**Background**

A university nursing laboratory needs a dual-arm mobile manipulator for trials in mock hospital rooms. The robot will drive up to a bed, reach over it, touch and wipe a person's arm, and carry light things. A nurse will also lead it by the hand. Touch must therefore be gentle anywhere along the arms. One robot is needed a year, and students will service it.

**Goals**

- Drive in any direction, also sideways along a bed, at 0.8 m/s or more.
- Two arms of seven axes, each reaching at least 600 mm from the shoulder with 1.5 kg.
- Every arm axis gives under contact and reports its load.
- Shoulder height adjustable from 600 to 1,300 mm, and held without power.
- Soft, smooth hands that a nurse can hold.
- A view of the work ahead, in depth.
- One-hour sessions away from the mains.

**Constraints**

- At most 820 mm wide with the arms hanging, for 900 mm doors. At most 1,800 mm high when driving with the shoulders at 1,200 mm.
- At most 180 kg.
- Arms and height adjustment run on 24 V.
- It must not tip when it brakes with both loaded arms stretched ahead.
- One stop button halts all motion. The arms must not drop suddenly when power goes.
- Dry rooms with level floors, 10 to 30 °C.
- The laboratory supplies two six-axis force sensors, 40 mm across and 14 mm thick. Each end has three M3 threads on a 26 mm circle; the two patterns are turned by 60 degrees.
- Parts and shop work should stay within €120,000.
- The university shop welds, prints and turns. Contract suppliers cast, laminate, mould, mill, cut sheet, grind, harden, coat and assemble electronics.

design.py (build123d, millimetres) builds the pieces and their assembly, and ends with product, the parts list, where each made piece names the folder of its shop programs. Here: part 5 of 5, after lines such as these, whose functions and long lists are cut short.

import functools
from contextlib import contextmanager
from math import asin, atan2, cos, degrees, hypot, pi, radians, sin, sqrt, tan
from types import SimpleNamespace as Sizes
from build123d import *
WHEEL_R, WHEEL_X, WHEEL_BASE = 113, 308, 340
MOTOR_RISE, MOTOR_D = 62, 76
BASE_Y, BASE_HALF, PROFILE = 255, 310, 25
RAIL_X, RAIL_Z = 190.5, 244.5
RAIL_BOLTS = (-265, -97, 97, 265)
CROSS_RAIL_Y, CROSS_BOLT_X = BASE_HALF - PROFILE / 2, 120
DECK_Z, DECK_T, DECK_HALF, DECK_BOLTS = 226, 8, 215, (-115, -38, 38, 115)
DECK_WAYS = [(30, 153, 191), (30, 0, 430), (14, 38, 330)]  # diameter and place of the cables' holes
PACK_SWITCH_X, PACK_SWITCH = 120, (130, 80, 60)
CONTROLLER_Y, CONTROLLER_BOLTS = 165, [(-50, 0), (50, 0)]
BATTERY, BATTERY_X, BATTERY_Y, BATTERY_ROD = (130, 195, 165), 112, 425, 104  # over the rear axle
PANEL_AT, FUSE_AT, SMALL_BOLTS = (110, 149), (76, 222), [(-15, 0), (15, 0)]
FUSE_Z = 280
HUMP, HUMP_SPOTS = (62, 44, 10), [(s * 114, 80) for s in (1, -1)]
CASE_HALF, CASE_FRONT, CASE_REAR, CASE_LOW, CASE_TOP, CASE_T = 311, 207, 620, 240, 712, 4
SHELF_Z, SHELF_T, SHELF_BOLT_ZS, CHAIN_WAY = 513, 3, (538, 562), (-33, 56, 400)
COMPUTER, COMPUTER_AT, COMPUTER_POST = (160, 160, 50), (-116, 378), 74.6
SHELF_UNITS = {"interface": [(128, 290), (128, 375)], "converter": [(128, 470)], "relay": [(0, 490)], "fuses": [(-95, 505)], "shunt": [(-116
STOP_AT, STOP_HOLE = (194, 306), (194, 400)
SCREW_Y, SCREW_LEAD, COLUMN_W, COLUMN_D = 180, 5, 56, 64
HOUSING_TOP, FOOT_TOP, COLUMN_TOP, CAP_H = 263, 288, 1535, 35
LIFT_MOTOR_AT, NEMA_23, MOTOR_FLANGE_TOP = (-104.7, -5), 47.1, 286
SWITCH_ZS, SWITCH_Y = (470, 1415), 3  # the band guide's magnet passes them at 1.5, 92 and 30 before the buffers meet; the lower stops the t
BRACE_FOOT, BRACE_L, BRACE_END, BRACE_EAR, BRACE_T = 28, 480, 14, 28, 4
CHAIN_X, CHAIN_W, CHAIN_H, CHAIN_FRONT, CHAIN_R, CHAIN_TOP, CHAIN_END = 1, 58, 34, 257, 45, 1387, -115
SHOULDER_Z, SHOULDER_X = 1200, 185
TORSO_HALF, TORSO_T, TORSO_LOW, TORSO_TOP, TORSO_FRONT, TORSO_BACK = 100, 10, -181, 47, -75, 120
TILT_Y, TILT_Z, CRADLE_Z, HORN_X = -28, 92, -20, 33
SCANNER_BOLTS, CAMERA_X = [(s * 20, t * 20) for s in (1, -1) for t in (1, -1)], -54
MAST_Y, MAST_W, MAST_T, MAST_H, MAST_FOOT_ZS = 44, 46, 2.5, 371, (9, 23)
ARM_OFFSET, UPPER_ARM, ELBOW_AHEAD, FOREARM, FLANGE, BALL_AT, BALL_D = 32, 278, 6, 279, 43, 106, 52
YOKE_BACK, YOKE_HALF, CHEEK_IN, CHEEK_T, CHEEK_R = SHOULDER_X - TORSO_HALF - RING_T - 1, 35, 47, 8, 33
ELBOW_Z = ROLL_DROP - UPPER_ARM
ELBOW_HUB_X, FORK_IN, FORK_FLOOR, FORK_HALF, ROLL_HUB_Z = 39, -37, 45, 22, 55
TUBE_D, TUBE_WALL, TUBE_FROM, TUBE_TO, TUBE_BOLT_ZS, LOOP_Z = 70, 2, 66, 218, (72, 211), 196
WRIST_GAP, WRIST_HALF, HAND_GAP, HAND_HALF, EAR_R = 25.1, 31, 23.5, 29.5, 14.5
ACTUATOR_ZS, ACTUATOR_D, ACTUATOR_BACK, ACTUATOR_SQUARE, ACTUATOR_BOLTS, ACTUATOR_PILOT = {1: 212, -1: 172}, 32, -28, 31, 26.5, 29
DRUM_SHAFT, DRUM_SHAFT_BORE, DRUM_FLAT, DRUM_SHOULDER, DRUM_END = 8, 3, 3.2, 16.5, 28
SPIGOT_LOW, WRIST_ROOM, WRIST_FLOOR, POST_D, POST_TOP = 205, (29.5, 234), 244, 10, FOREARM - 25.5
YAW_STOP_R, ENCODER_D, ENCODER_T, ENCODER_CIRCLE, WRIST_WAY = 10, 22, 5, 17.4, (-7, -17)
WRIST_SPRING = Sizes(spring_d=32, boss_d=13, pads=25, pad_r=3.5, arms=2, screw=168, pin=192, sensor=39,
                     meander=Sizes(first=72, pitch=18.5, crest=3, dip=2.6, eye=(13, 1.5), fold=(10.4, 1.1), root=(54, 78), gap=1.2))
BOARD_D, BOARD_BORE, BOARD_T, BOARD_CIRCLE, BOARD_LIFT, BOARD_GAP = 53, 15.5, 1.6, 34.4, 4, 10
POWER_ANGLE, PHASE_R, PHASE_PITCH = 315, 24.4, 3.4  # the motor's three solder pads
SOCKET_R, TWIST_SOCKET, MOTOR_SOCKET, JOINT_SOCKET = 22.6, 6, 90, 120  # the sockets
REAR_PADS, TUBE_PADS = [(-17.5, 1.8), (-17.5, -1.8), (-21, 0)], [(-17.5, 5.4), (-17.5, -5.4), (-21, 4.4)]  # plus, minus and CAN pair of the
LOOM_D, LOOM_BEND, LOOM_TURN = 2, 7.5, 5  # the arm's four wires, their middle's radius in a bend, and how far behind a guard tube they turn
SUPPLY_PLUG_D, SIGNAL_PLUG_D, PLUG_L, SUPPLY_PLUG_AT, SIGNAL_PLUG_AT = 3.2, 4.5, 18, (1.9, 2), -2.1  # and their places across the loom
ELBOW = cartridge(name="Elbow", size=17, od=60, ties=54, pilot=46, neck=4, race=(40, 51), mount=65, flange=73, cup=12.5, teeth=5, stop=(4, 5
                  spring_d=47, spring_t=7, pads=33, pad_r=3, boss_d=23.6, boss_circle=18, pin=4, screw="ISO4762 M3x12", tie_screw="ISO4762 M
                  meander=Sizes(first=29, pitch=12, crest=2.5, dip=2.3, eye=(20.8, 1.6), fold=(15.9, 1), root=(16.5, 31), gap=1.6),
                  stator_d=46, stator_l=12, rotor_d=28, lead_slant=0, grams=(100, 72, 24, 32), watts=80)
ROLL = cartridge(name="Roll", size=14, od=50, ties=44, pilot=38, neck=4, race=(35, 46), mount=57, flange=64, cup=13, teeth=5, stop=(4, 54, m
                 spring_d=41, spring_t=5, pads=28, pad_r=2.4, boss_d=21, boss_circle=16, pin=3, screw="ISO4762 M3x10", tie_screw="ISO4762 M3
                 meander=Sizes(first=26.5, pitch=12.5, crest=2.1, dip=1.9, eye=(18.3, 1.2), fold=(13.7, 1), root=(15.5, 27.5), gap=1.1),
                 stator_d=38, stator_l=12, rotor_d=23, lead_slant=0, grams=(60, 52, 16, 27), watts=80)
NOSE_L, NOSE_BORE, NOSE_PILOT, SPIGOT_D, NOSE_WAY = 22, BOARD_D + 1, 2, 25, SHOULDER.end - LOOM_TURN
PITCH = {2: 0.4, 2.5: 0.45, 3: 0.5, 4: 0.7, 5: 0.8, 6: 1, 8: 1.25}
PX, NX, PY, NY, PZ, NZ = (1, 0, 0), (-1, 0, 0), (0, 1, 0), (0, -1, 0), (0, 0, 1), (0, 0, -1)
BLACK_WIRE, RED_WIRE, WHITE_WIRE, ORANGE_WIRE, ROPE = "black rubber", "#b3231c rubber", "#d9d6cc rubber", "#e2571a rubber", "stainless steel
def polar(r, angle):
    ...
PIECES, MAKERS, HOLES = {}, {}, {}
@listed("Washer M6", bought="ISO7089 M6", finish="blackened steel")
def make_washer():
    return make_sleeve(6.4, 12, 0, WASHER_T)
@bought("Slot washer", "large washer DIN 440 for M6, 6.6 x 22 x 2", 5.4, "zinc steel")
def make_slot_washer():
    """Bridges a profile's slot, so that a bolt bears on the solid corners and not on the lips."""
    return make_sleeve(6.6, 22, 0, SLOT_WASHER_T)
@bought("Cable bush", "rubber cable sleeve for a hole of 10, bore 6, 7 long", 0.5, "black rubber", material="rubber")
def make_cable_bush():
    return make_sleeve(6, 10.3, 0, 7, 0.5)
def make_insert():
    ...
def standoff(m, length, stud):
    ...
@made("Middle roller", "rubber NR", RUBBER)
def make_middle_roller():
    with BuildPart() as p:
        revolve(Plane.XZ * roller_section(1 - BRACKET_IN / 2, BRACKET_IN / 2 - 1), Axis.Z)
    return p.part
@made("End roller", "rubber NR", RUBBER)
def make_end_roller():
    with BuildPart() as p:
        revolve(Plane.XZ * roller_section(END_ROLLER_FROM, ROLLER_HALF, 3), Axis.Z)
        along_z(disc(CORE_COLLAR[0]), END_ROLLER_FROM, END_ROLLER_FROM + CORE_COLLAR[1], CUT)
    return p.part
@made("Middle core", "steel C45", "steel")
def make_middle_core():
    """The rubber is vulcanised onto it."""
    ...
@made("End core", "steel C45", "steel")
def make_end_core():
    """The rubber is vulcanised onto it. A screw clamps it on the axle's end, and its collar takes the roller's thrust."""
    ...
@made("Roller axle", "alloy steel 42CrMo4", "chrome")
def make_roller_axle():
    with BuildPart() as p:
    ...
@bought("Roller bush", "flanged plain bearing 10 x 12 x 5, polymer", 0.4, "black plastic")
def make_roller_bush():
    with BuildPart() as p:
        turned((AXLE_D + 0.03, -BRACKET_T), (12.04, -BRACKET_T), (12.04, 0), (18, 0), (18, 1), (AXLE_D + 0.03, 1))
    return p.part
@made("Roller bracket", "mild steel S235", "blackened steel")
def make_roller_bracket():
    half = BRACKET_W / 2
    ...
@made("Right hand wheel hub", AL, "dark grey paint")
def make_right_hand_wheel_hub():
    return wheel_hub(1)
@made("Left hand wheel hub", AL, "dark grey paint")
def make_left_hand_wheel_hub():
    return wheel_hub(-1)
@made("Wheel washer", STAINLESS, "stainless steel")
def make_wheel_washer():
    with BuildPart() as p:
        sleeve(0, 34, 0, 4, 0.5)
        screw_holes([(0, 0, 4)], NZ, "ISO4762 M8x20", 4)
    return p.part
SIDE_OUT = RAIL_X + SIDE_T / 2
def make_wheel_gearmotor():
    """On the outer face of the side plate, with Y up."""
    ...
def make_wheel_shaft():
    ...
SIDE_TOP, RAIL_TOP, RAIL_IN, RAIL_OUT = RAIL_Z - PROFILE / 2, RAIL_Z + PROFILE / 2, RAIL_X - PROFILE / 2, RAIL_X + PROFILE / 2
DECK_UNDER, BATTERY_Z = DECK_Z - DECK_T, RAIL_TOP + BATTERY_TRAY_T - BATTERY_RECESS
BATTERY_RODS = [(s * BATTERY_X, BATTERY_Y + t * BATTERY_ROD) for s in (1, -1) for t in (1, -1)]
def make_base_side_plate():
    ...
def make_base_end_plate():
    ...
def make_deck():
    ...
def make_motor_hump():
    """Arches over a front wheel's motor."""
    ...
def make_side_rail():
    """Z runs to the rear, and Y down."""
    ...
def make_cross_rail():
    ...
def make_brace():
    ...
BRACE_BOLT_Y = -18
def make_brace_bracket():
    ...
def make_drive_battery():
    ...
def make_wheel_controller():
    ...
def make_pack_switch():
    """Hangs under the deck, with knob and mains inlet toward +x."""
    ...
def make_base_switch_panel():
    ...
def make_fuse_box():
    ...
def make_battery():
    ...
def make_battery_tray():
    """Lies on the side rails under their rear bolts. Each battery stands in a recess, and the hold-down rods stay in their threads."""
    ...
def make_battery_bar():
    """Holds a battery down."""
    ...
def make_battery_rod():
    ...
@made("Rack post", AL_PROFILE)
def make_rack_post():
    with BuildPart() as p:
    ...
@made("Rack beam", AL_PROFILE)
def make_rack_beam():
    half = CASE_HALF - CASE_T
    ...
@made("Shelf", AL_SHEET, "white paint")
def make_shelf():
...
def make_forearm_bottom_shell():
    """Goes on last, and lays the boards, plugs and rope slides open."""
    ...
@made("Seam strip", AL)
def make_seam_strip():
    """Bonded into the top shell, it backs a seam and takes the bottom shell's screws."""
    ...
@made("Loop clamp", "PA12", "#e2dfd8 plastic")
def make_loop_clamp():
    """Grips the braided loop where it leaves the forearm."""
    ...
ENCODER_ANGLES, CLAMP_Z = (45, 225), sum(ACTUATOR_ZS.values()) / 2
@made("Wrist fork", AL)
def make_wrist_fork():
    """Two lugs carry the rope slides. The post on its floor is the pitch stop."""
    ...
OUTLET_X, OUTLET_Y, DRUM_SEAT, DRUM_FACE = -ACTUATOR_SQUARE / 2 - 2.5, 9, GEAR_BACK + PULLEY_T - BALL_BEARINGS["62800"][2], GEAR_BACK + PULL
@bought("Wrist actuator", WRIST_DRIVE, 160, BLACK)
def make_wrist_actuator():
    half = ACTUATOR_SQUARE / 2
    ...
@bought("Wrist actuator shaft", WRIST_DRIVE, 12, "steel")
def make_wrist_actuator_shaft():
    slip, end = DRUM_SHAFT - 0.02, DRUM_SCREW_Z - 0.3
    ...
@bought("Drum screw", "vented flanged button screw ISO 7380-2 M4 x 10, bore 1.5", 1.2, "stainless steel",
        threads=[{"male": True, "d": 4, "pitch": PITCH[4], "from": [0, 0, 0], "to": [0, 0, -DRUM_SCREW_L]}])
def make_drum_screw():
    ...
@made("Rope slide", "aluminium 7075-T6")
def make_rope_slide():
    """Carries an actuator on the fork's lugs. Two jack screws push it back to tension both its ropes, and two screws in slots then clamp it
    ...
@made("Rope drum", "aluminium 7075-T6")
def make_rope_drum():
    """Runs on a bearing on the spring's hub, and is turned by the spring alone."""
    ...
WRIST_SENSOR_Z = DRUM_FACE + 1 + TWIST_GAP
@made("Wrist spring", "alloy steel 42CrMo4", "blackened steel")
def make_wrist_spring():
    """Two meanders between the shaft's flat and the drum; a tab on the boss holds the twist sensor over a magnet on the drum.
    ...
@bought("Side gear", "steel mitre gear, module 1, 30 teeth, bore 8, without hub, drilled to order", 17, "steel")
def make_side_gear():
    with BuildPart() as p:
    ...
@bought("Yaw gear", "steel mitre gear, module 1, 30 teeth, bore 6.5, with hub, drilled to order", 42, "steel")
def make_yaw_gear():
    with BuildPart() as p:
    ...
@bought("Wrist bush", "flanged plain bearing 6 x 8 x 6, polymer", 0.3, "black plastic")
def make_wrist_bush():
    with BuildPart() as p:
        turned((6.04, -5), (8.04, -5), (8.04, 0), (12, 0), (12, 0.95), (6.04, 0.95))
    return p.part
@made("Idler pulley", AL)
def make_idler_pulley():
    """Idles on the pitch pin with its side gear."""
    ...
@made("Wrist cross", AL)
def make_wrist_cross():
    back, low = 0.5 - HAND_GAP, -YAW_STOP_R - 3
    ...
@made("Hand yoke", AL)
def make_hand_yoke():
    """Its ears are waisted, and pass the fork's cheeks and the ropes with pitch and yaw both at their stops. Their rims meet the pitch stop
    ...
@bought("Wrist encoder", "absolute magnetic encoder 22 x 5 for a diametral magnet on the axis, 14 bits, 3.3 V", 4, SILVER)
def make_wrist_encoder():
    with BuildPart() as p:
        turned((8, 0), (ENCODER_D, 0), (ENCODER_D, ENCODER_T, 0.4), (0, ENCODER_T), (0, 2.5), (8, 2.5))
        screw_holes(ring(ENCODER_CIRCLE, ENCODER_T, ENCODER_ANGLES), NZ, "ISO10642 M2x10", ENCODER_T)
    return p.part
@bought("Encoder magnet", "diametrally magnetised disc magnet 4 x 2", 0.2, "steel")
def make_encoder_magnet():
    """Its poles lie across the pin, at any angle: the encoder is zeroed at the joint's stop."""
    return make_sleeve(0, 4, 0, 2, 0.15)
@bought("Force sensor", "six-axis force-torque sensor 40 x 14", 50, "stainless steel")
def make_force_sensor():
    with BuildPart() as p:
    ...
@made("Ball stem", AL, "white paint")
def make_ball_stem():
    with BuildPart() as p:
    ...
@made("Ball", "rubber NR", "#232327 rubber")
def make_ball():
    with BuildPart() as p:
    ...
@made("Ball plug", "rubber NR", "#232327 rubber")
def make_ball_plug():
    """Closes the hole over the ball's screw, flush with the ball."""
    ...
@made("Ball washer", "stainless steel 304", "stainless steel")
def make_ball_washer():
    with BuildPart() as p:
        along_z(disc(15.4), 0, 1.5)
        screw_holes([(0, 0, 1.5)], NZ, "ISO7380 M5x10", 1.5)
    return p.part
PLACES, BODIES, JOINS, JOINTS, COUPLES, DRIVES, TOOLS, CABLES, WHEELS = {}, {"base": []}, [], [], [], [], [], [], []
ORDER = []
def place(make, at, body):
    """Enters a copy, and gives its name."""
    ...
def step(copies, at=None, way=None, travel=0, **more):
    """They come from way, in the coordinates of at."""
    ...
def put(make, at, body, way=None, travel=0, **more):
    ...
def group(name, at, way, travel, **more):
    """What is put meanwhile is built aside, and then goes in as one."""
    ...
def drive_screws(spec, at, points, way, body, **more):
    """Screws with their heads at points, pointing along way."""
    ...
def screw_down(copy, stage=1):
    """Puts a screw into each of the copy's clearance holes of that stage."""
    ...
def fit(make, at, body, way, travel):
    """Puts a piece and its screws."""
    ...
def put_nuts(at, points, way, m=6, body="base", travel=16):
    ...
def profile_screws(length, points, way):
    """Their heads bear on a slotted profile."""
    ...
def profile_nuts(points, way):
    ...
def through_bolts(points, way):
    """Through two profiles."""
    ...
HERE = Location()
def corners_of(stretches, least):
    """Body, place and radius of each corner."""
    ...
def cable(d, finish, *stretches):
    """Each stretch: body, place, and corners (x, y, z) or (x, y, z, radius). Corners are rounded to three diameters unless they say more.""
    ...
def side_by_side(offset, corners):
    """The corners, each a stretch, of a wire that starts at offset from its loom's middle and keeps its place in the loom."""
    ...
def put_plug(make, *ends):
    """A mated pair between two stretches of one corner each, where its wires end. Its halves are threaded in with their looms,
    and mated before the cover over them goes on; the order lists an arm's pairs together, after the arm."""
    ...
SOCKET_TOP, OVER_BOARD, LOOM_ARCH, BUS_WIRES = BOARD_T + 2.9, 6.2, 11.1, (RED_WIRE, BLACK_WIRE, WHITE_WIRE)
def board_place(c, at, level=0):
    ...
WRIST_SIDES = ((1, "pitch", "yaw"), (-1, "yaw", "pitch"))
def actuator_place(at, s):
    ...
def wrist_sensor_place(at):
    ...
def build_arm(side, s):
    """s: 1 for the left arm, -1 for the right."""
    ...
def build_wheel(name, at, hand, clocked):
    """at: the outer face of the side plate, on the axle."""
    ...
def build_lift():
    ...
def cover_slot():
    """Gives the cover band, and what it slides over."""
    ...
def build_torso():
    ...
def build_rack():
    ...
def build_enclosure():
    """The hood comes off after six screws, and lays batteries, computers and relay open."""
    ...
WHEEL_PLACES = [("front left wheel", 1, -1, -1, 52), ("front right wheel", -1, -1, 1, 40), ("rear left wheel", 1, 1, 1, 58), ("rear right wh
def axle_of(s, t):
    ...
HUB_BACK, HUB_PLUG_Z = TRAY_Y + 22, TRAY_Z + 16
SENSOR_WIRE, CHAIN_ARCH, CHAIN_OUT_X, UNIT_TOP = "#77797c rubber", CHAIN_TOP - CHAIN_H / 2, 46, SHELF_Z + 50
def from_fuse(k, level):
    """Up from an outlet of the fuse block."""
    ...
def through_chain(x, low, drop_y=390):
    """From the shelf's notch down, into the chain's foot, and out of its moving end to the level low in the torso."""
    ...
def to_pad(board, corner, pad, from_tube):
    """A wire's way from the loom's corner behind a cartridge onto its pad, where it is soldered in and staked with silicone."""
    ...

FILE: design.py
def wire_arm(side, s, centre, arm, fork_at, forearm_at, boards):
    """Each cartridge is built with two looms on its board, one through its guard tube and one from its rear. They end in slim plugs, which pass every bore one by one.
    The plugs meet behind the chest cover, in the yoke, in the braided loop, behind the arm plate and under the elbow cover. The force sensor's lead lies in the looms, and shares the signal plugs."""
    yoke, shoulder, upper, elbow, forearm = (f"{side} {link}" for link in ("yoke", "shoulder", "upper arm", "elbow fork", "forearm"))

    def outward(*points):
        return [(s * x, *rest) for x, *rest in points]

    torso, nose_x, nose_y, behind_elbow = Pos(0, 0, SHOULDER_Z), SHOULDER_X - YOKE_BACK + NOSE_WAY, CHEEK_IN + NOSE_WAY, ELBOW_HUB_X + ELBOW.end - LOOM_TURN
    loop, room_x, slack, slot_x, under_floor = outward((64, 67, -11), (64, 0, -17)), 21 - YOKE_BACK, 18, FORK_OUT - 2.5, FORK_FLOOR - 3.7
    legs = [  # up to the plugs, on to the next board, and whether that is reached through its guard tube
        ([("torso", torso, (s * nose_x, HUB_BACK, HUB_PLUG_Z))],
         [("torso", torso, *outward((nose_x, 32, HUB_PLUG_Z), (nose_x, 32, HUB_PLUG_Z + slack), (nose_x, 0, HUB_PLUG_Z + slack), (nose_x, 0, 0)))], False),
        ([(yoke, centre, *outward((room_x, 0, 0), (room_x, slack, 0), (room_x, slack, -slack)))], [(yoke, centre, *outward((room_x, nose_y, -slack), (room_x, nose_y, 0), (0, nose_y, 0)))], False),
        ([(shoulder, centre, (0, 67, 0), (*loop[0], 23))], [(shoulder, centre, (*loop[1], 23), (s * ARM_OFFSET, 0, -35)), (upper, arm, (0, 0, -76))], True),
        ([(upper, arm, (0, 0, -98))], [(upper, arm, *outward((behind_elbow, 12, -150), (behind_elbow, 12, ELBOW_Z + 32), (behind_elbow, ELBOW_Y, ELBOW_Z)))], False),
        ([(elbow, fork_at, (slot_x, 0, 0))], [(elbow, fork_at, (slot_x, 0, under_floor), (0, 0, under_floor)), (forearm, forearm_at, (0, 0, CROSSING_Z - 2))], True)]
    middle, marks = [], []
    for before, after, by_tube in legs:
        before, after = corners_of(before, LOOM_BEND), corners_of(after, LOOM_BEND)
        (body, a, _), (_, b, _) = before[-1], after[0]
        first = len(middle)
        middle += before + [(body, (a + b) / 2 + (b - a).normalized() * t * PLUG_L / 2, 0) for t in (-1, 1)] + after
        marks.append((first, first + len(before), len(middle) - 1, by_tube))

    def beside(u, v):
        return side_by_side(Vector(s * u, 0, v), middle)

    r, (supply_u, supply_v) = LOOM_D / 2, SUPPLY_PLUG_AT
    wires = [beside(u, v) for u, v in ((r, r), (-r, r), (r, -r), (-r, -r))]
    *spread, lead_ends = [beside(u, v) for u, v in ((supply_u, supply_v), (-supply_u, supply_v), (r, SIGNAL_PLUG_AT), (-r, SIGNAL_PLUG_AT))]
    for wire, ends, finish, rear_pad, tube_pad in zip(wires, spread, BUS_WIRES, REAR_PADS, TUBE_PADS):
        source = []
        for board, (first, plug, last, by_tube) in zip(boards, marks):
            cable(LOOM_D, finish, *source, *wire[first:plug], ends[plug])
            cable(LOOM_D, finish, ends[plug + 1], *wire[plug + 2:last], *to_pad(board, wire[last], tube_pad if by_tube else rear_pad, by_tube))
            source = to_pad(board, wire[last], rear_pad if by_tube else tube_pad, not by_tube)[::-1]
    x, low, (unit_x, unit_y) = CHAIN_X + 19 + s * 1.2, -135 + 1.5 * s, SHELF_UNITS["interface"][s < 0]
    source = (unit_x - 50, unit_y, UNIT_TOP), (unit_x - 50, unit_y, 606 + 2 * s), (unit_x - 60, 396, 606 + 2 * s), (x, 396, 606 + 2 * s)
    under_carriage = (38, 245, low), (38, 170, low), (38, 140, low - 21), (38, 108, low - 21), (30, 60, low + 4), (s * (nose_x - r), -14, -100), (s * (nose_x - r), -14, HUB_PLUG_Z + SIGNAL_PLUG_AT)
    lead = [("base", HERE, *source), *through_chain(x, low, 396), ("torso", torso, *under_carriage)]
    for (_, plug, _, _), following in zip(marks, [mark[1] for mark in marks[1:]] + [None]):
        for make, ends in ((make_supply_plug, spread[0]), (make_supply_plug, spread[1]), (make_signal_plug, beside(0, SIGNAL_PLUG_AT))):
            put_plug(make, *ends[plug:plug + 2])
        cable(LOOM_D, SENSOR_WIRE, *lead, lead_ends[plug])
        lead = [lead_ends[plug + 1], *wires[3][plug + 2:following]]
    cable(LOOM_D, SENSOR_WIRE, *lead, (forearm, forearm_at, (*WRIST_PLUGS["force"], CROSSING_Z - 2), (*WRIST_PLUGS["force"], WRIST_PLUG_ZS[0])))
    cable(LOOP_D, BLACK_WIRE, (shoulder, centre, (s * 34, 67, -5.8), *[(*corner, 28) for corner in loop], (s * 39, 0, -31)))


GLAND_Z, CROSSING_Z, WRIST_PLUG_ZS, LOOP_IN_Y, LEAD_X = FOREARM + FLANGE + 5, 149, (153, 153 + PLUG_L), 30.4, 1.5
# The wrist's seven numbered plugs stand side by side under the bottom shell. The leads from the closed side cross behind the rear actuator, rise, and loop down into theirs
WRIST_PLUG_R, WRIST_PLUG_FIRST, WRIST_PLUG_PITCH = 28.5, 224.5, 13
WRIST_PLUGS = {lead: polar(WRIST_PLUG_R, WRIST_PLUG_FIRST + WRIST_PLUG_PITCH * k)
               for k, lead in enumerate(("yaw encoder", "yaw signals", "pitch encoder", "pitch signals", "pitch motor", "yaw motor", "force"))}
RISERS = {"yaw encoder": (-12, -19), "yaw signals": (-7, -17), "yaw motor": (23, -17.5), "force": (4.5, -17)}


def wrist_loop(side, at, x):
    """From between the fork's lug and the top shell out through the braided loop."""
    return (f"{side} forearm", at, (x, LOOP_IN_Y, LOOP_Z - 3.6), (x, LOOP_BEND.Y, LOOP_BEND.Z, 70)), (f"{side} hand", at, (x, LOOP_BEND.Y, GLAND_Z, 30))


def wire_wrist(side, at):
    """The last board drives the rear actuator and reads the yaw, the one under it drives the front actuator and reads the pitch.
    Each board has its tails in its pads and sockets before it is stacked. Only the plugs on the open side are mated, before the bottom shell goes on."""
    forearm, hand, wall = f"{side} forearm", f"{side} hand", BOARD_D / 2 + 1.5
    upper, lower = (board_place(ROLL, at * ROLL_HUB, level) for level in (2, 1))
    over_upper = CROSSING_Z - ROLL_HUB_Z + ROLL.board - 2 * (BOARD_GAP + BOARD_T)
    over_lower = over_upper + BOARD_GAP + BOARD_T
    (near, far), behind = WRIST_PLUG_ZS, CROSSING_Z + 1

    def to_socket(s, angle, under):
        """Straight down to the last board, or past its rim to the one beneath."""
        if s < 0:
            return forearm, upper, (*polar(SOCKET_R, angle), over_upper - under), (*polar(SOCKET_R, angle), SOCKET_TOP)
        return forearm, lower, (*polar(wall, angle), over_lower - under), (*polar(wall, angle), 8.5), (*polar(SOCKET_R, angle), SOCKET_TOP)

    def tail(lead, under, *by):
        """From the plug toward the boards."""
        return forearm, at, (*WRIST_PLUGS[lead], near), *[(*spot, CROSSING_Z - under) for spot in (WRIST_PLUGS[lead], *by)]

    def to_plug(lead, d, x, y):
        """A lead that comes from the wrist at x, y."""
        if lead not in RISERS:
            return forearm, at, (x, y, far + 11), (*WRIST_PLUGS[lead], far + 5.5), (*WRIST_PLUGS[lead], far)
        arch = far + 3.05 * d
        return forearm, at, (x, y, behind), (*RISERS[lead], behind), (*RISERS[lead], arch), (*WRIST_PLUGS[lead], arch), (*WRIST_PLUGS[lead], far)

    def from_plug(*lead):
        body, frame_at, *corners = to_plug(*lead)
        return body, frame_at, *corners[::-1]

    for lead, spot in WRIST_PLUGS.items():
        put_plug(make_motor_plug if lead.endswith("motor") else make_signal_plug, *[(forearm, at, (*spot, z)) for z in WRIST_PLUG_ZS])
    for s, axis, _ in WRIST_SIDES:
        y, outlet_z, motor_at, back = s * OUTLET_X, ACTUATOR_ZS[s] + OUTLET_Y, actuator_place(at, s), s * (ACTUATOR_BACK - 0.5)
        motor, signals = f"{axis} motor", f"{axis} signals"
        cable(2.6, BLACK_WIRE, (forearm, at, (2, y, outlet_z)), to_plug(motor, 2.6, 2, y))
        pad, past = polar(PHASE_R, POWER_ANGLE), polar(wall + 1.5, POWER_ANGLE + 12)
        to_pads = (forearm, lower, (*past, over_lower - 4), (*past, 9), (*pad, BOARD_T)) if s > 0 else (forearm, upper, (*pad, over_upper - 4), (*pad, BOARD_T))
        cable(2.6, BLACK_WIRE, tail(motor, 4), to_pads)
        cable(1.3, WHITE_WIRE, (forearm, at, (-3, y, outlet_z)), to_plug(signals, 1.3, -3, y))
        cable(1.3, WHITE_WIRE, tail(signals, 3 + s), to_socket(s, MOTOR_SOCKET, 3 + s))
        round_back = [(-10.5, -12, ACTUATOR_ZS[s] - 12), (-8, y, CLAMP_Z)] if s > 0 else []
        cable(0.3, ORANGE_WIRE, (f"{side} {motor}", wrist_sensor_place(motor_at), (0, -3.5, WRIST_SENSOR_Z + 1.2), (0, -3.5, DRUM_END + 0.5), (0, -WRIST_SPRING.pads / 2, DRUM_END + 0.5)),
              (forearm, at, (back, 0, ACTUATOR_ZS[s]), (back, -12, ACTUATOR_ZS[s] - 12), *round_back), to_plug(signals, 2, *((-5, y) if s > 0 else (back, -12))))
        cable(0.3, ORANGE_WIRE, tail(signals, 8, (-13, -16)), to_socket(s, TWIST_SOCKET, 8))
        cable(1.3, WHITE_WIRE, tail(f"{axis} encoder", 7.5 + 1.5 * s), to_socket(s, JOINT_SOCKET, 7.5 + 1.5 * s))
    pitch_x, yaw_y, rim = WRIST_HALF + ENCODER_T / 2, HAND_HALF + ENCODER_T / 2, ENCODER_D / 2
    cable(1.3, WHITE_WIRE, (forearm, at, (pitch_x, -rim / 2, FOREARM - rim + 1.5), (pitch_x, -22, 252), (29, -31, 248), (8, -27, WRIST_FLOOR + 1), (WRIST_WAY[0], WRIST_WAY[1] - 1, WRIST_FLOOR + 1),
                            (*WRIST_WAY, WRIST_ROOM[1] - 4)), to_plug("pitch encoder", 1.3, *WRIST_WAY))
    cable(1.3, WHITE_WIRE, from_plug("yaw encoder", 1.3, -LEAD_X, LOOP_IN_Y), *wrist_loop(side, at, -LEAD_X), (hand, at, (-LEAD_X, yaw_y + 2, GLAND_Z), (-LEAD_X, yaw_y, FOREARM + rim)))
    cable(LOOM_D, SENSOR_WIRE, from_plug("force", LOOM_D, LEAD_X, LOOP_IN_Y), *wrist_loop(side, at, LEAD_X), (hand, at, (LEAD_X, 30, GLAND_Z)))
    cable(LOOP_D, BLACK_WIRE, (forearm, at, tuple(LOOP_FROM), (*LOOP_BEND, 70)), (hand, at, (0, LOOP_BEND.Y, GLAND_Z, 37.5), (0, 30, GLAND_Z)))


def wire_torso():
    """The chain's cables lie one above the other as they pass the column, inside the notches of shelf and hood, and enter under the carriage."""
    torso, hub_z, stereo_z = Pos(0, 0, SHOULDER_Z), HUB_PLUG_Z, TORSO_TOP + STEREO_WAY_Z
    xs = [CHAIN_X - 12 + 8 * k for k in range(4)]
    sources = *[[*from_fuse(1 - k, 630), (xs[k], 390, 630)] for k in (0, 1)], [(COMPUTER_AT[0] + COMPUTER[0] / 2, 402, 590), (xs[2], 402, 590)], [(100, 450, UNIT_TOP - 5), (100, 450, 640), (xs[3], 390, 640)]
    for k, (x, source) in enumerate(zip(xs, sources)):
        low, rise_y, plug_x = 7.5 * k - 179.5, 110.5 + 3 * k, 10 * k - 18
        cable(7, ORANGE_WIRE, ("base", HERE, *source), *through_chain(x, low),
              ("torso", torso, (CHAIN_OUT_X, 250, low), (CHAIN_OUT_X, rise_y, low), (CHAIN_OUT_X, rise_y - 58, low + 58), (plug_x, 8 + 3 * k, hub_z), (plug_x, HUB_BACK, hub_z)))
    cable(5, BLACK_WIRE, ("scanner", torso, (-20, TILT_Y + 30, 82), (-20, 18, 82)), ("torso", torso, (-45, 56, 72), (-45, 56, hub_z), (-45, HUB_BACK, hub_z)))
    cable(4, BLACK_WIRE, ("scanner", torso, (CAMERA_X, TILT_Y + 4, TILT_Z)), ("torso", torso, (CAMERA_X, 68, TILT_Z, 40), (CAMERA_X, 68, hub_z), (CAMERA_X, HUB_BACK, hub_z)))
    cable(3, BLACK_WIRE, ("torso", torso, (54, TILT_Y + 37.6, TILT_Z), (54, 50, TILT_Z, 25), (54, 50, hub_z + 8), (54, HUB_BACK, hub_z + 8)))
    cable(4, WHITE_WIRE, ("torso", torso * Pos(0, MAST_Y, TORSO_TOP) * STEREO_SEAT, (0, 13, 11.5), (0, 25, 11.5)), ("torso", torso, (0, MAST_Y + 13, stereo_z), (0, MAST_Y + 13, 250), (0, 68, 220), (10, 72, 165), (38, 72, 120), (38, 72, hub_z + 8), (44, HUB_BACK, hub_z + 8)))

def wire_base():
    def run(d, finish, *points):
        cable(d, finish, ("base", HERE, *points))

    pole_x, pole_z, (front, rear), fuse_top = BATTERY_X - 45, BATTERY_Z + BATTERY[2] + 8, (BATTERY_Y - 75, BATTERY_Y + 75), FUSE_Z + 45
    relay_top, unit_z, over_poles = SHELF_Z + 80, SHELF_Z + 25, pole_z + 24
    run(7, BLACK_WIRE, (pole_x, rear, pole_z), (pole_x, rear, over_poles), (-pole_x, rear, over_poles), (-pole_x, rear, pole_z))
    run(7, RED_WIRE, (pole_x, front, pole_z), (pole_x, front, over_poles), (92, 234, over_poles), (92, 234, fuse_top))
    run(7, BLACK_WIRE, (-pole_x, front, pole_z), (-pole_x, front, over_poles), (-35, 308, over_poles + 10), (55, 308, over_poles + 10), (80, 275, over_poles + 10), (80, 234, over_poles + 10), (80, 234, fuse_top))
    for x, y, z, high, finish in ((92, 384, 490, 562, RED_WIRE), (80, 366, 499, 576, BLACK_WIRE)):
        run(7, finish, (x, 222, fuse_top), (x, 222, z), (x - 10, 300, z), (47, y, z), (47, y, high), (28, 412, high), (28, 440, high))
    for y in (492, 518):
        run(7, RED_WIRE, (-35, y, SHELF_Z + 18), (-50, y, SHELF_Z + 18))
    run(7, RED_WIRE, *from_fuse(3, 660), (-88, SHELF_UNITS["shunt"][0][1], 660), (-88, SHELF_UNITS["shunt"][0][1], SHELF_Z + 20))
    run(7, RED_WIRE, *from_fuse(4, 605), (-50, 530, 615), (85, 500, 615), (85, 500, UNIT_TOP - 5))
    computer_x = COMPUTER_AT[0] + COMPUTER[0] / 2
    run(3, BLACK_WIRE, (-20, 455, relay_top), (-20, 455, 604), (-20, 420, 604), (computer_x, 420, 604))
    for k, (x, y) in enumerate(SHELF_UNITS["interface"]):
        run(4, BLACK_WIRE, (150 + 12 * k, 450, unit_z + 20), (150 + 12 * k, 450, 610 - 12 * k), (150 + 12 * k, y, 610 - 12 * k), (150 + 12 * k, y, UNIT_TOP))
        run(5, "#2f7a4a rubber", (x - 10 * k, y, UNIT_TOP), (x - 10 * k, y, 680 + 10 * k), (x - 10 * k, 500, 680 + 10 * k), (-150 - 12 * k, 500, 680 + 10 * k), (-150 - 12 * k, 500, 575 + 10 * k), (-150 - 12 * k, 458, 575 + 10 * k))
        run(4.5, WHITE_WIRE, (120, 515, unit_z + 8 * k - 8), (120, 560 + 8 * k, unit_z + 8 * k - 8), (-115 - 10 * k, 560 + 8 * k, 555 + 33 * k), (-115 - 10 * k, 458, 555 + 33 * k))
    run(6, BLACK_WIRE, (STOP_AT[0], STOP_AT[1] + 54, CASE_TOP + 28), (*STOP_HOLE, CASE_TOP + 28, 24), (*STOP_HOLE, 672), (20, 470, 640), (20, 470, relay_top))
    motor_x, motor_y, motor_top = LIFT_MOTOR_AT[0], SCREW_Y + LIFT_MOTOR_AT[1], MOTOR_FLANGE_TOP + 126
    run(7, BLACK_WIRE, (motor_x - 6, motor_y + 10, motor_top), (motor_x - 6, motor_y + 10, 450), (-38, 190, 450), (-38, 250, 450), (-44, 296, 450), (-22, 333, 455), (-22, 333, 645), (from_fuse(2, 645)[0][0], 333, 645), *from_fuse(2, 645)[::-1])
    run(5, WHITE_WIRE, (motor_x + 7, motor_y + 10, motor_top), (motor_x + 7, motor_y + 10, 440), (-38, 194, 440), (-38, 296, 440), (-19, 320, 440), (-19, 320, 540), (computer_x - 0.6, 320, 540))
    switch_x, switch_y = -COLUMN_X - 4, SCREW_Y + SWITCH_Y
    run(3, BLACK_WIRE, (switch_x, switch_y, SWITCH_ZS[0] - 22), (switch_x, switch_y, 432), (motor_x + 7, motor_y - 8, 432), (motor_x + 7, motor_y - 8, motor_top))
    run(3, BLACK_WIRE, (switch_x, switch_y, SWITCH_ZS[1] - 22), (switch_x, switch_y, SWITCH_ZS[1] - 45), (-30, 208, SWITCH_ZS[1] - 85), (-30, 208, 520), (motor_x - 7, motor_y - 8, 510), (motor_x - 7, motor_y - 8, motor_top))
    brake_z = COLUMN_TOP + CAP_H + 20
    run(4, BLACK_WIRE, (-13.7, SCREW_Y + 17.2, brake_z), (-28.5, 216, brake_z), (-28.5, 216, 502), (-38, 196, 499), (motor_x, motor_y - 8, 490), (motor_x, motor_y - 8, motor_top))

    motor_z, switch_in, (_, way_x, way_y) = WHEEL_R + MOTOR_RISE, PACK_SWITCH_X - PACK_SWITCH[0] / 2, DECK_WAYS[2]
    run(5, BLACK_WIRE, (-26, 440, 530), (-26, 394, 530), (-26, 394, 470), (-5, 426, 330), (-5, 426, DECK_UNDER))
    run(5, WHITE_WIRE, (computer_x, 384, 540), (-18, 384, 540), (-18, 384, 480), (-18, 436, 400), (5, 432, 300), (5, 432, DECK_UNDER))
    run(5, BLACK_WIRE, (0, BASE_Y + CONTROLLER_Y - 44, motor_z), (0, BASE_Y - CONTROLLER_Y + 44, motor_z))
    run(4, BLACK_WIRE, (30, 440, 528), (30, 394, 528), (30, 394, 470), (way_x, 394, 330), (way_x, way_y, 280), (way_x, way_y, 195), (way_x, 275, 195), (switch_in, 275, 195))
    run(4, BLACK_WIRE, (switch_in, 240, 195), (-switch_in, 240, 195))
    for t in (1, -1):
        switch_face, low = BASE_Y + t * PACK_SWITCH[1] / 2, motor_z - 11
        run(9, RED_WIRE, (-t * 85, BASE_Y + t * (DECK_HALF + 2), low), (-t * 85, switch_face, low))
        run(9, RED_WIRE, (-t * 68, switch_face, low), (-t * 68, BASE_Y + t * (CONTROLLER_Y - 44), low))
        for s in (1, -1):
            run(9, BLACK_WIRE, (s * 75, BASE_Y + t * WHEEL_BASE / 2, motor_z), (s * (SIDE_OUT - 100), BASE_Y + t * WHEEL_BASE / 2, motor_z))
    for k in (0, 1):
        x, y, outlet = 148 + 10 * k, 188 + 6 * k, PANEL_AT[1] - 14 - 12 * k
        run(4, WHITE_WIRE, (PANEL_AT[0] + 22, outlet, DECK_Z + 8), (148 + 16 * k, outlet, DECK_Z + 8), (140 + 30 * k, 163, 260), (x, y, 260), (x, y, 195 - 10 * k),
            (50, y, 195 - 10 * k), (50, BASE_Y - CONTROLLER_Y + 44, 195 - 10 * k))


def build_robot():
    middle = Pos(0, BASE_Y, 0)
    deck = put(make_deck, middle * Pos(0, 0, DECK_Z), "base")
    with group("lift", HERE, PZ, 15):
        carriage, chain_bracket, stops = build_lift()
    put(make_base_switch_panel, Pos(*PANEL_AT, DECK_Z), "base", PZ, 15)
    for k, spot in enumerate(HUMP_SPOTS, 1):
        with group(f"hump {k}", at := Pos(*spot, DECK_Z), PZ, 15):
            hump = put(make_motor_hump, at, "base")
            step(inserts := [place(make_insert, at * frame((x, y, 0), PX, NZ), "base") for x, y in SMALL_BOLTS], at, NZ, 15)
            JOINS.extend([insert, hump, "press"] for insert in inserts)
    with group("fuse box", HERE, PZ, 15):
        put(make_fuse_box, Pos(*FUSE_AT, FUSE_Z), "base")
        step([place(standoff(4, FUSE_Z - DECK_Z, 7), frame((FUSE_AT[0] + x, FUSE_AT[1] + y, FUSE_Z), PX, NZ), "base") for x, y in SMALL_BOLTS], HERE, NZ, 15)
    screw_down(deck)
    fit(make_belt_cover, Pos(0, SCREW_Y, DECK_UNDER), "base", NZ, 15)
    for t in (1, -1):
        put(make_wheel_controller, middle * Pos(0, t * CONTROLLER_Y, DECK_UNDER), "base", NZ, 15)
        put(make_pack_switch, middle * frame((t * PACK_SWITCH_X, 0, DECK_UNDER), (t, 0, 0), PZ), "base", NZ, 15)
    screw_down(deck, 2)
    step([place(make_cable_chain, Pos(CHAIN_X, 0, 0), "base"), place(make_chain_end, Pos(CHAIN_X, 0, SHOULDER_Z), "torso")], HERE, PY, 140)
    screw_down(deck, 3)
    screw_down(chain_bracket, 2)
    sides = []
    for s in (1, -1):
        side_at = middle * frame((s * RAIL_X, 0, 0), (s, 0, 0), PZ)
        with group(f"base side {len(sides) + 1}", side_at, PX, 100):
            sides.append(put(make_base_side_plate, side_at, "base"))
            for name, _, t, hand, clocked in [w for w in WHEEL_PLACES if w[1] == s]:
                step(pair := [place(make_wheel_gearmotor, axle_of(s, t), "base"), place(make_wheel_shaft, axle_of(s, t) * Rot(0, 0, clocked), name)], side_at, PX, 110)
                DRIVES.append({"joint": name, "by": pair, "rated": 15, "peak": 22.5, "speed": 600})
            screw_down(sides[-1])
        screw_down(sides[-1], 2)
    for t in (1, -1):
        put(make_drive_battery, middle * frame((0, 0, 0), (t, 0, 0), PZ), "base", NY, 130)
    for side in sides:
        screw_down(side, 3)
    for s in (1, -1):
        put(make_side_rail, frame((s * RAIL_X, BASE_Y, RAIL_Z), PX, PY), "base", NY, 15)
        profile_screws(40, [(s * RAIL_X, BASE_Y + y, RAIL_TOP) for y in RAIL_BOLTS[:2 if s > 0 else 1]], NZ)
    for y in (-CROSS_RAIL_Y, CROSS_RAIL_Y):
        put(make_cross_rail, frame((0, BASE_Y + y, RAIL_Z), PY, PX), "base", PY, 35)
    for s in (1, -1):
        profile_screws(40, [(s * RAIL_OUT, BASE_Y - CROSS_RAIL_Y, RAIL_Z)], (-s, 0, 0))
    fit(make_battery_tray, HERE, "base", PY, 240)
    for t in (1, -1):
        fit(make_base_end_plate, frame((0, BASE_Y - t * BASE_HALF, 0), (t, 0, 0), PZ), "base", NY, 40)
    put(make_cross_rail, frame((0, BASE_Y - CROSS_RAIL_Y - PROFILE, RAIL_Z), PY, PX), "base", NX, 15)
    through_bolts([(s * CROSS_BOLT_X, BASE_Y - BASE_HALF - PROFILE, RAIL_Z) for s in (1, -1)], PY)

    for at, spec in ((Pos(-RAIL_X, BRACE_Y, RAIL_TOP), "ISO7380 M6x40"), (frame((-COLUMN_X, BRACE_Y + PROFILE + BRACE_T, BRACE_HIGH), PZ, NX), "ISO7380 M6x14")):
        put(make_brace_bracket, at, "base", PZ, 15)
        drive_screws(spec, at, [(0, BRACE_BOLT_Y, BRACE_T)], NZ, "base")
    put(make_brace, frame((-RAIL_X, BRACE_Y + PROFILE / 2, BRACE_LOW), (BRACE_HIGH - BRACE_LOW, 0, -BRACE_RUN), (BRACE_RUN, 0, BRACE_HIGH - BRACE_LOW)), "base", NX, 50)
    drive_screws("ISO7380 M6x40", HERE, [(-RAIL_X, BRACE_Y - BRACE_T, BRACE_LOW)], PY, "base")
    profile_nuts([(-RAIL_X, BRACE_Y + PROFILE, BRACE_LOW)], PY)
    profile_screws(40, [(BRACE_RUN - RAIL_X, BRACE_Y, BRACE_HIGH)], PY)
    put_nuts(HERE, [(BRACE_RUN - RAIL_X, BRACE_Y + PROFILE + BRACE_T, BRACE_HIGH)], PY)

    for name, s, t, hand, clocked in WHEEL_PLACES:
        build_wheel(name, axle_of(s, t), hand, clocked)
    step([place(make_battery_rod, Pos(*spot, RAIL_TOP + 189), "base") for spot in BATTERY_RODS], HERE, PZ, 25)
    for s in (1, -1):
        at = frame((s * BATTERY_X, BATTERY_Y, BATTERY_Z), (s, 0, 0), PZ)
        put(make_battery, at, "base", PZ, 190)
        put(make_battery_bar, at * Pos(0, 0, BATTERY[2]), "base", PZ, 25)
        put_nuts(at, [(0, t * BATTERY_ROD, BATTERY[2] + 6) for t in (1, -1)], PZ)
    build_rack()
    with group("torso", HERE, NY, 15):
        build_torso()
    screw_down(carriage, 2)
    from_behind = ORDER.pop()["put"]
    for s, screws in ((1, from_behind[:2]), (-1, from_behind[2:])):
        step(screws, path=[[0, 24, 0], [s * 70, 0, 0]])
    bends = cover_slot()
    for side, s in (("left", 1), ("right", -1)):
        build_arm(side, s)
    fit(make_chest_cover, Pos(0, 0, SHOULDER_Z), "torso", NY, 70)
    build_enclosure()
    wire_base()
    wire_torso()
    return stops, bends

def copies(name):
    return [at * MAKERS[name]() for at in PLACES[name]]


if __name__ == "__main__":
    STOPS, BENDS = build_robot()
    assembly = Compound(children=[
        *copies("Washer M6"),  # Washer M6
        *copies("Slot washer"),  # Slot washer
        *copies("Cable bush"),  # Cable bush
        *copies("Insert M4"),  # Insert M4
        *copies("Middle roller"),  # Middle roller
        *copies("End roller"),  # End roller
        *copies("Middle core"),  # Middle core
        *copies("End core"),  # End core
        *copies("Roller axle"),  # Roller axle
        *copies("Roller bush"),  # Roller bush
        *copies("Roller bracket"),  # Roller bracket
        *copies("Right hand wheel hub"),  # Right hand wheel hub
        *copies("Left hand wheel hub"),  # Left hand wheel hub
        *copies("Wheel washer"),  # Wheel washer
        *copies("Wheel gearmotor"),  # Wheel gearmotor
        *copies("Wheel shaft"),  # Wheel shaft
        *copies("Base side plate"),  # Base side plate
        *copies("Base end plate"),  # Base end plate
        *copies("Deck"),  # Deck
        *copies("Motor hump"),  # Motor hump
        *copies("Side rail"),  # Side rail
        *copies("Cross rail"),  # Cross rail
        *copies("Brace"),  # Brace
        *copies("Brace bracket"),  # Brace bracket
        *copies("Drive battery"),  # Drive battery
        *copies("Wheel controller"),  # Wheel controller
        *copies("Pack switch"),  # Pack switch
        *copies("Base switch panel"),  # Base switch panel
        *copies("Fuse box"),  # Fuse box
        *copies("Battery"),  # Battery
        *copies("Battery tray"),  # Battery tray
        *copies("Battery bar"),  # Battery bar
        *copies("Battery rod"),  # Battery rod
        *copies("Rack post"),  # Rack post
        *copies("Rack beam"),  # Rack beam
        *copies("Shelf"),  # Shelf
        *copies("Computer lid"),  # Computer lid
        *copies("Computer"),  # Computer
        *copies("Sensor interface"),  # Sensor interface
        *copies("Converter"),  # Converter
        *copies("Safety relay"),  # Safety relay
        *copies("Fuse block"),  # Fuse block
        *copies("Shunt regulator"),  # Shunt regulator
        *copies("Left front panel"),  # Left front panel
        *copies("Panel foot"),  # Panel foot
        *copies("Right front panel"),  # Right front panel
        *copies("Side panel"),  # Side panel
        *copies("Rear panel"),  # Rear panel
        *copies("Grommet"),  # Grommet
        *copies("Top panel"),  # Top panel
        *copies("Stop box"),  # Stop box
        *copies("Stop button"),  # Stop button
        *copies("Column"),  # Column
        *copies("Backing post"),  # Backing post
        *copies("Belt housing"),  # Belt housing
        *copies("Column foot"),  # Column foot
        *copies("Bearing lid"),  # Bearing lid
        *copies("Belt cover"),  # Belt cover
        *copies("Column cap"),  # Column cap
        *copies("Motor flange"),  # Motor flange
        *copies("Lift motor"),  # Lift motor
        *copies("Lift motor shaft"),  # Lift motor shaft
        *copies("Pulley shaft"),  # Pulley shaft
        *copies("Screw pulley"),  # Screw pulley
        *copies("Motor pulley"),  # Motor pulley
        *copies("Lift belt"),  # Lift belt
        *copies("Ball screw"),  # Ball screw
        *copies("Ball nut"),  # Ball nut
        *copies("Screw brake"),  # Screw brake
        *copies("Screw brake hub"),  # Screw brake hub
        *copies("Guide rail"),  # Guide rail
        *copies("Guide block"),  # Guide block
        *copies("End buffer"),  # End buffer
        *copies("Limit switch"),  # Limit switch
        *copies("Carriage"),  # Carriage
        *copies("Nut carrier"),  # Nut carrier
        *copies("Cover band"),  # Cover band
        *copies("Magnetic tape"),  # Magnetic tape
        *copies("Band guide"),  # Band guide
        *copies("Chain bracket"),  # Chain bracket
        *copies("Chain end"),  # Chain end
        *copies("Cable chain"),  # Cable chain
        *copies("Left torso side"),  # Left torso side
        *copies("Right torso side"),  # Right torso side
        *copies("Torso floor"),  # Torso floor
        *copies("Chest bar"),  # Chest bar
        *copies("Torso back"),  # Torso back
        *copies("Torso tray"),  # Torso tray
        *copies("Bus hub"),  # Bus hub
        *copies("Torso top"),  # Torso top
        *copies("Chest cover"),  # Chest cover
        *copies("Shoulder ring"),  # Shoulder ring
        *copies("Servo"),  # Servo
        *copies("Servo horn"),  # Servo horn
        *copies("Servo stand"),  # Servo stand
        *copies("Scanner cradle"),  # Scanner cradle
        *copies("Scanner"),  # Scanner
        *copies("Camera"),  # Camera
        *copies("Mast"),  # Mast
        *copies("Mast rod"),  # Mast rod
        *copies("Mast foot"),  # Mast foot
        *copies("Dome bracket"),  # Dome bracket
        *copies("Mirror dome"),  # Mirror dome
        *copies("Stereo bracket"),  # Stereo bracket
        *copies("Stereo camera"),  # Stereo camera
        *copies("Shoulder hub"),  # Shoulder hub
        *copies("Shoulder spring"),  # Shoulder spring
        *copies("Shoulder gear housing"),  # Shoulder gear housing
        *copies("Shoulder motor housing"),  # Shoulder motor housing
        *copies("Shoulder rear cap"),  # Shoulder rear cap
        *copies("Shoulder rotor shaft"),  # Shoulder rotor shaft
        *copies("Shoulder guard tube"),  # Shoulder guard tube
        *copies("Shoulder circular spline"),  # Shoulder circular spline
        *copies("Shoulder flexspline"),  # Shoulder flexspline
        *copies("Shoulder wave generator"),  # Shoulder wave generator
        *copies("Shoulder stator"),  # Shoulder stator
        *copies("Shoulder rotor"),  # Shoulder rotor
        *copies("Shoulder outer shim"),  # Shoulder outer shim
        *copies("Shoulder inner shim"),  # Shoulder inner shim
        *copies("Shoulder bearing outer ring"),  # Shoulder bearing outer ring
        *copies("Shoulder bearing inner ring"),  # Shoulder bearing inner ring
        *copies("Elbow hub"),  # Elbow hub
        *copies("Elbow spring"),  # Elbow spring
        *copies("Elbow gear housing"),  # Elbow gear housing
        *copies("Elbow motor housing"),  # Elbow motor housing
        *copies("Elbow rear cap"),  # Elbow rear cap
        *copies("Elbow rotor shaft"),  # Elbow rotor shaft
        *copies("Elbow guard tube"),  # Elbow guard tube
        *copies("Elbow circular spline"),  # Elbow circular spline
        *copies("Elbow flexspline"),  # Elbow flexspline
        *copies("Elbow wave generator"),  # Elbow wave generator
        *copies("Elbow stator"),  # Elbow stator
        *copies("Elbow rotor"),  # Elbow rotor
        *copies("Elbow outer shim"),  # Elbow outer shim
        *copies("Elbow inner shim"),  # Elbow inner shim
        *copies("Elbow bearing outer ring"),  # Elbow bearing outer ring
        *copies("Elbow bearing inner ring"),  # Elbow bearing inner ring
        *copies("Roll hub"),  # Roll hub
        *copies("Roll spring"),  # Roll spring
        *copies("Roll gear housing"),  # Roll gear housing
        *copies("Roll motor housing"),  # Roll motor housing
        *copies("Roll rear cap"),  # Roll rear cap
        *copies("Roll rotor shaft"),  # Roll rotor shaft
        *copies("Roll guard tube"),  # Roll guard tube
        *copies("Roll circular spline"),  # Roll circular spline
        *copies("Roll flexspline"),  # Roll flexspline
        *copies("Roll wave generator"),  # Roll wave generator
        *copies("Roll stator"),  # Roll stator
        *copies("Roll rotor"),  # Roll rotor
        *copies("Roll outer shim"),  # Roll outer shim
        *copies("Roll inner shim"),  # Roll inner shim
        *copies("Roll bearing outer ring"),  # Roll bearing outer ring
        *copies("Roll bearing inner ring"),  # Roll bearing inner ring
        *copies("Encoder hub"),  # Encoder hub
        *copies("Rotor encoder ring"),  # Rotor encoder ring
        *copies("Joint encoder ring"),  # Joint encoder ring
        *copies("Twist sensor"),  # Twist sensor
        *copies("Gap pad"),  # Gap pad
        *copies("Supply plug"),  # Supply plug
        *copies("Signal plug"),  # Signal plug
        *copies("Motor plug"),  # Motor plug
        *copies("Drive board"),  # Drive board
        *copies("Shoulder nose"),  # Shoulder nose
        *copies("Clamp ring"),  # Clamp ring
        *copies("Roll clamp ring"),  # Roll clamp ring
        *copies("Yoke"),  # Yoke
        *copies("Tongue"),  # Tongue
        *copies("Left front cheek"),  # Left front cheek
        *copies("Right front cheek"),  # Right front cheek
        *copies("Left rear cheek"),  # Left rear cheek
        *copies("Right rear cheek"),  # Right rear cheek
        *copies("Shoulder cap"),  # Shoulder cap
        *copies("Shoulder base"),  # Shoulder base
        *copies("Left upper arm"),  # Left upper arm
        *copies("Right upper arm"),  # Right upper arm
        *copies("Left arm plate"),  # Left arm plate
        *copies("Right arm plate"),  # Right arm plate
        *copies("Elbow pivot"),  # Elbow pivot
        *copies("Elbow cover"),  # Elbow cover
        *copies("Elbow fork"),  # Elbow fork
        *copies("Forearm collar"),  # Forearm collar
        *copies("Forearm top shell"),  # Forearm top shell
        *copies("Forearm bottom shell"),  # Forearm bottom shell
        *copies("Seam strip"),  # Seam strip
        *copies("Loop clamp"),  # Loop clamp
        *copies("Wrist fork"),  # Wrist fork
        *copies("Wrist actuator"),  # Wrist actuator
        *copies("Wrist actuator shaft"),  # Wrist actuator shaft
        *copies("Drum screw"),  # Drum screw
        *copies("Rope slide"),  # Rope slide
        *copies("Rope drum"),  # Rope drum
        *copies("Wrist spring"),  # Wrist spring
        *copies("Side gear"),  # Side gear
        *copies("Yaw gear"),  # Yaw gear
        *copies("Wrist bush"),  # Wrist bush
        *copies("Idler pulley"),  # Idler pulley
        *copies("Wrist cross"),  # Wrist cross
        *copies("Hand yoke"),  # Hand yoke
        *copies("Wrist encoder"),  # Wrist encoder
        *copies("Encoder magnet"),  # Encoder magnet
        *copies("Force sensor"),  # Force sensor
        *copies("Ball stem"),  # Ball stem
        *copies("Ball"),  # Ball
        *copies("Ball plug"),  # Ball plug
        *copies("Ball washer"),  # Ball washer
        *copies("Bearing 686 inner ring"),  # Bearing 686 inner ring
        *copies("Bearing 686 outer ring"),  # Bearing 686 outer ring
        *copies("Bearing 6000 inner ring"),  # Bearing 6000 inner ring
        *copies("Bearing 6000 outer ring"),  # Bearing 6000 outer ring
        *copies("Bearing 6801 inner ring"),  # Bearing 6801 inner ring
        *copies("Bearing 6801 outer ring"),  # Bearing 6801 outer ring
        *copies("Bearing 6805 inner ring"),  # Bearing 6805 inner ring
        *copies("Bearing 6805 outer ring"),  # Bearing 6805 outer ring
        *copies("Bearing 6902 inner ring"),  # Bearing 6902 inner ring
        *copies("Bearing 6902 outer ring"),  # Bearing 6902 outer ring
        *copies("Bearing 7001 inner ring"),  # Bearing 7001 inner ring
        *copies("Bearing 7001 outer ring"),  # Bearing 7001 outer ring
        *copies("Bearing 62800 inner ring"),  # Bearing 62800 inner ring
        *copies("Bearing 62800 outer ring"),  # Bearing 62800 outer ring
        *copies("Bearing MR128 inner ring"),  # Bearing MR128 inner ring
        *copies("Bearing MR128 outer ring"),  # Bearing MR128 outer ring
        *copies("Button screw M3x6"),  # Button screw M3x6
        *copies("Button screw M4x8"),  # Button screw M4x8
        *copies("Button screw M4x10"),  # Button screw M4x10
        *copies("Button screw M4x12"),  # Button screw M4x12
        *copies("Button screw M4x14"),  # Button screw M4x14
        *copies("Button screw M5x10"),  # Button screw M5x10
        *copies("Button screw M5x12"),  # Button screw M5x12
        *copies("Button screw M5x20"),  # Button screw M5x20
        *copies("Button screw M6x12"),  # Button screw M6x12
        *copies("Button screw M6x14"),  # Button screw M6x14
        *copies("Button screw M6x16"),  # Button screw M6x16
        *copies("Button screw M6x20"),  # Button screw M6x20
        *copies("Button screw M6x35"),  # Button screw M6x35
        *copies("Button screw M6x40"),  # Button screw M6x40
        *copies("Button screw M6x45"),  # Button screw M6x45
        *copies("Button screw M6x60"),  # Button screw M6x60
        *copies("Button screw M6x65"),  # Button screw M6x65
        *copies("Cap screw M2x4"),  # Cap screw M2x4
        *copies("Cap screw M2.5x10"),  # Cap screw M2.5x10
        *copies("Cap screw M3x10"),  # Cap screw M3x10
        *copies("Cap screw M3x12"),  # Cap screw M3x12
        *copies("Cap screw M3x16"),  # Cap screw M3x16
        *copies("Cap screw M3x25"),  # Cap screw M3x25
        *copies("Cap screw M3x35"),  # Cap screw M3x35
        *copies("Cap screw M3x45"),  # Cap screw M3x45
        *copies("Cap screw M4x10"),  # Cap screw M4x10
        *copies("Cap screw M4x12"),  # Cap screw M4x12
        *copies("Cap screw M4x16"),  # Cap screw M4x16
        *copies("Cap screw M4x25"),  # Cap screw M4x25
        *copies("Cap screw M4x30"),  # Cap screw M4x30
        *copies("Cap screw M5x10"),  # Cap screw M5x10
        *copies("Cap screw M5x16"),  # Cap screw M5x16
        *copies("Cap screw M5x20"),  # Cap screw M5x20
        *copies("Cap screw M5x40"),  # Cap screw M5x40
        *copies("Cap screw M6x20"),  # Cap screw M6x20
        *copies("Cap screw M6x60"),  # Cap screw M6x60
        *copies("Cap screw M8x20"),  # Cap screw M8x20
        *copies("Countersunk screw M2x10"),  # Countersunk screw M2x10
        *copies("Countersunk screw M2.5x5"),  # Countersunk screw M2.5x5
        *copies("Countersunk screw M2.5x10"),  # Countersunk screw M2.5x10
        *copies("Countersunk screw M3x6"),  # Countersunk screw M3x6
        *copies("Countersunk screw M3x8"),  # Countersunk screw M3x8
        *copies("Countersunk screw M3x10"),  # Countersunk screw M3x10
        *copies("Countersunk screw M3x12"),  # Countersunk screw M3x12
        *copies("Countersunk screw M3x14"),  # Countersunk screw M3x14
        *copies("Countersunk screw M4x14"),  # Countersunk screw M4x14
        *copies("Countersunk screw M4x16"),  # Countersunk screw M4x16
        *copies("Countersunk screw M4x18"),  # Countersunk screw M4x18
        *copies("Countersunk screw M4x20"),  # Countersunk screw M4x20
        *copies("Countersunk screw M5x16"),  # Countersunk screw M5x16
        *copies("Countersunk screw M5x20"),  # Countersunk screw M5x20
        *copies("Countersunk screw M5x45"),  # Countersunk screw M5x45
        *copies("Countersunk screw M6x16"),  # Countersunk screw M6x16
        *copies("Dowel 3x8"),  # Dowel 3x8
        *copies("Dowel 3x12"),  # Dowel 3x12
        *copies("Dowel 3x14"),  # Dowel 3x14
        *copies("Dowel 3x16"),  # Dowel 3x16
        *copies("Dowel 4x10"),  # Dowel 4x10
        *copies("Dowel 4x12"),  # Dowel 4x12
        *copies("Dowel 4x18"),  # Dowel 4x18
        *copies("Dowel 4x24"),  # Dowel 4x24
        *copies("Dowel 5x10"),  # Dowel 5x10
        *copies("Dowel 6x26"),  # Dowel 6x26
        *copies("Dowel 6x60"),  # Dowel 6x60
        *copies("Magnet 3x1"),  # Magnet 3x1
        *copies("Magnet 4x2"),  # Magnet 4x2
        *copies("Nut M4"),  # Nut M4
        *copies("Nut M6"),  # Nut M6
        *copies("Set screw M4x4"),  # Set screw M4x4
        *copies("Set screw M4x6"),  # Set screw M4x6
        *copies("Standoff M2x4"),  # Standoff M2x4
        *copies("Standoff M2x10"),  # Standoff M2x10
        *copies("Standoff M4x50"),  # Standoff M4x50
        *copies("Standoff M4x54"),  # Standoff M4x54
    ])

    for name, entry in PIECES.items():
        threads = [{"male": False, "d": h.tap, "pitch": PITCH[h.tap], "from": list(h.at), "to": list(Vector(h.at) + Vector(h.way) * h.thread)} for h in HOLES.get(name, []) if getattr(h, "tap", 0)]
        if threads and "bought" in entry:
            entry["threads"] = threads

    product = {
        "name": "Cody, dual-arm mobile manipulator on an omni base",
        "yearly": 1,
        "pieces": {name: PIECES[name] for name in PLACES},
        "bodies": BODIES,
        "joins": JOINS,
        "joints": JOINTS,
        "stops": STOPS,
        "bends": BENDS,
        "couples": COUPLES,
        "drives": DRIVES,
        "tools": TOOLS,
        "rolls": {"along": NY, "wheels": WHEELS},  # it also drives sideways and turns on the spot, and only the lowest rollers touch
        "cables": CABLES,
        "order": ORDER,
        # Each bare hub's dowel holes are reamed through those of its own link, and the two are marked as a pair.
        "tolerances": {"together": [["Shoulder hub", "Yoke"], ["Shoulder hub", "Left rear cheek"], ["Shoulder hub", "Right rear cheek"],
                                    ["Elbow hub", "Shoulder base"], ["Elbow hub", "Elbow fork"], ["Roll hub", "Elbow fork"]]},
        "show": [
            {"move": {"roll": 300, "scanner tilt": 45}, "seconds": 1.5},
            {"move": {"lift": 250, "left shoulder pitch": 50, "left elbow": -45, "right shoulder pitch": 50, "right elbow": -45}, "seconds": 1.5},
            {"move": {"left abduction": 45, "left arm roll": -35, "left wrist roll": 90, "left wrist pitch": 35, "left wrist yaw": 30,
                      "right abduction": 45, "right arm roll": -35, "right wrist roll": 90, "right wrist pitch": 35, "right wrist yaw": -30}, "seconds": 1.5},
            {"move": {"lift": -400, "scanner tilt": 0, "left abduction": 0, "left arm roll": 0, "left elbow": 20, "left shoulder pitch": 10,
                      "right abduction": 0, "right arm roll": 0, "right elbow": 20, "right shoulder pitch": 10}, "seconds": 2},
        ],
        "spec": {"grams": 160000, "volts": 24},  # the base has its own 72 V
    }
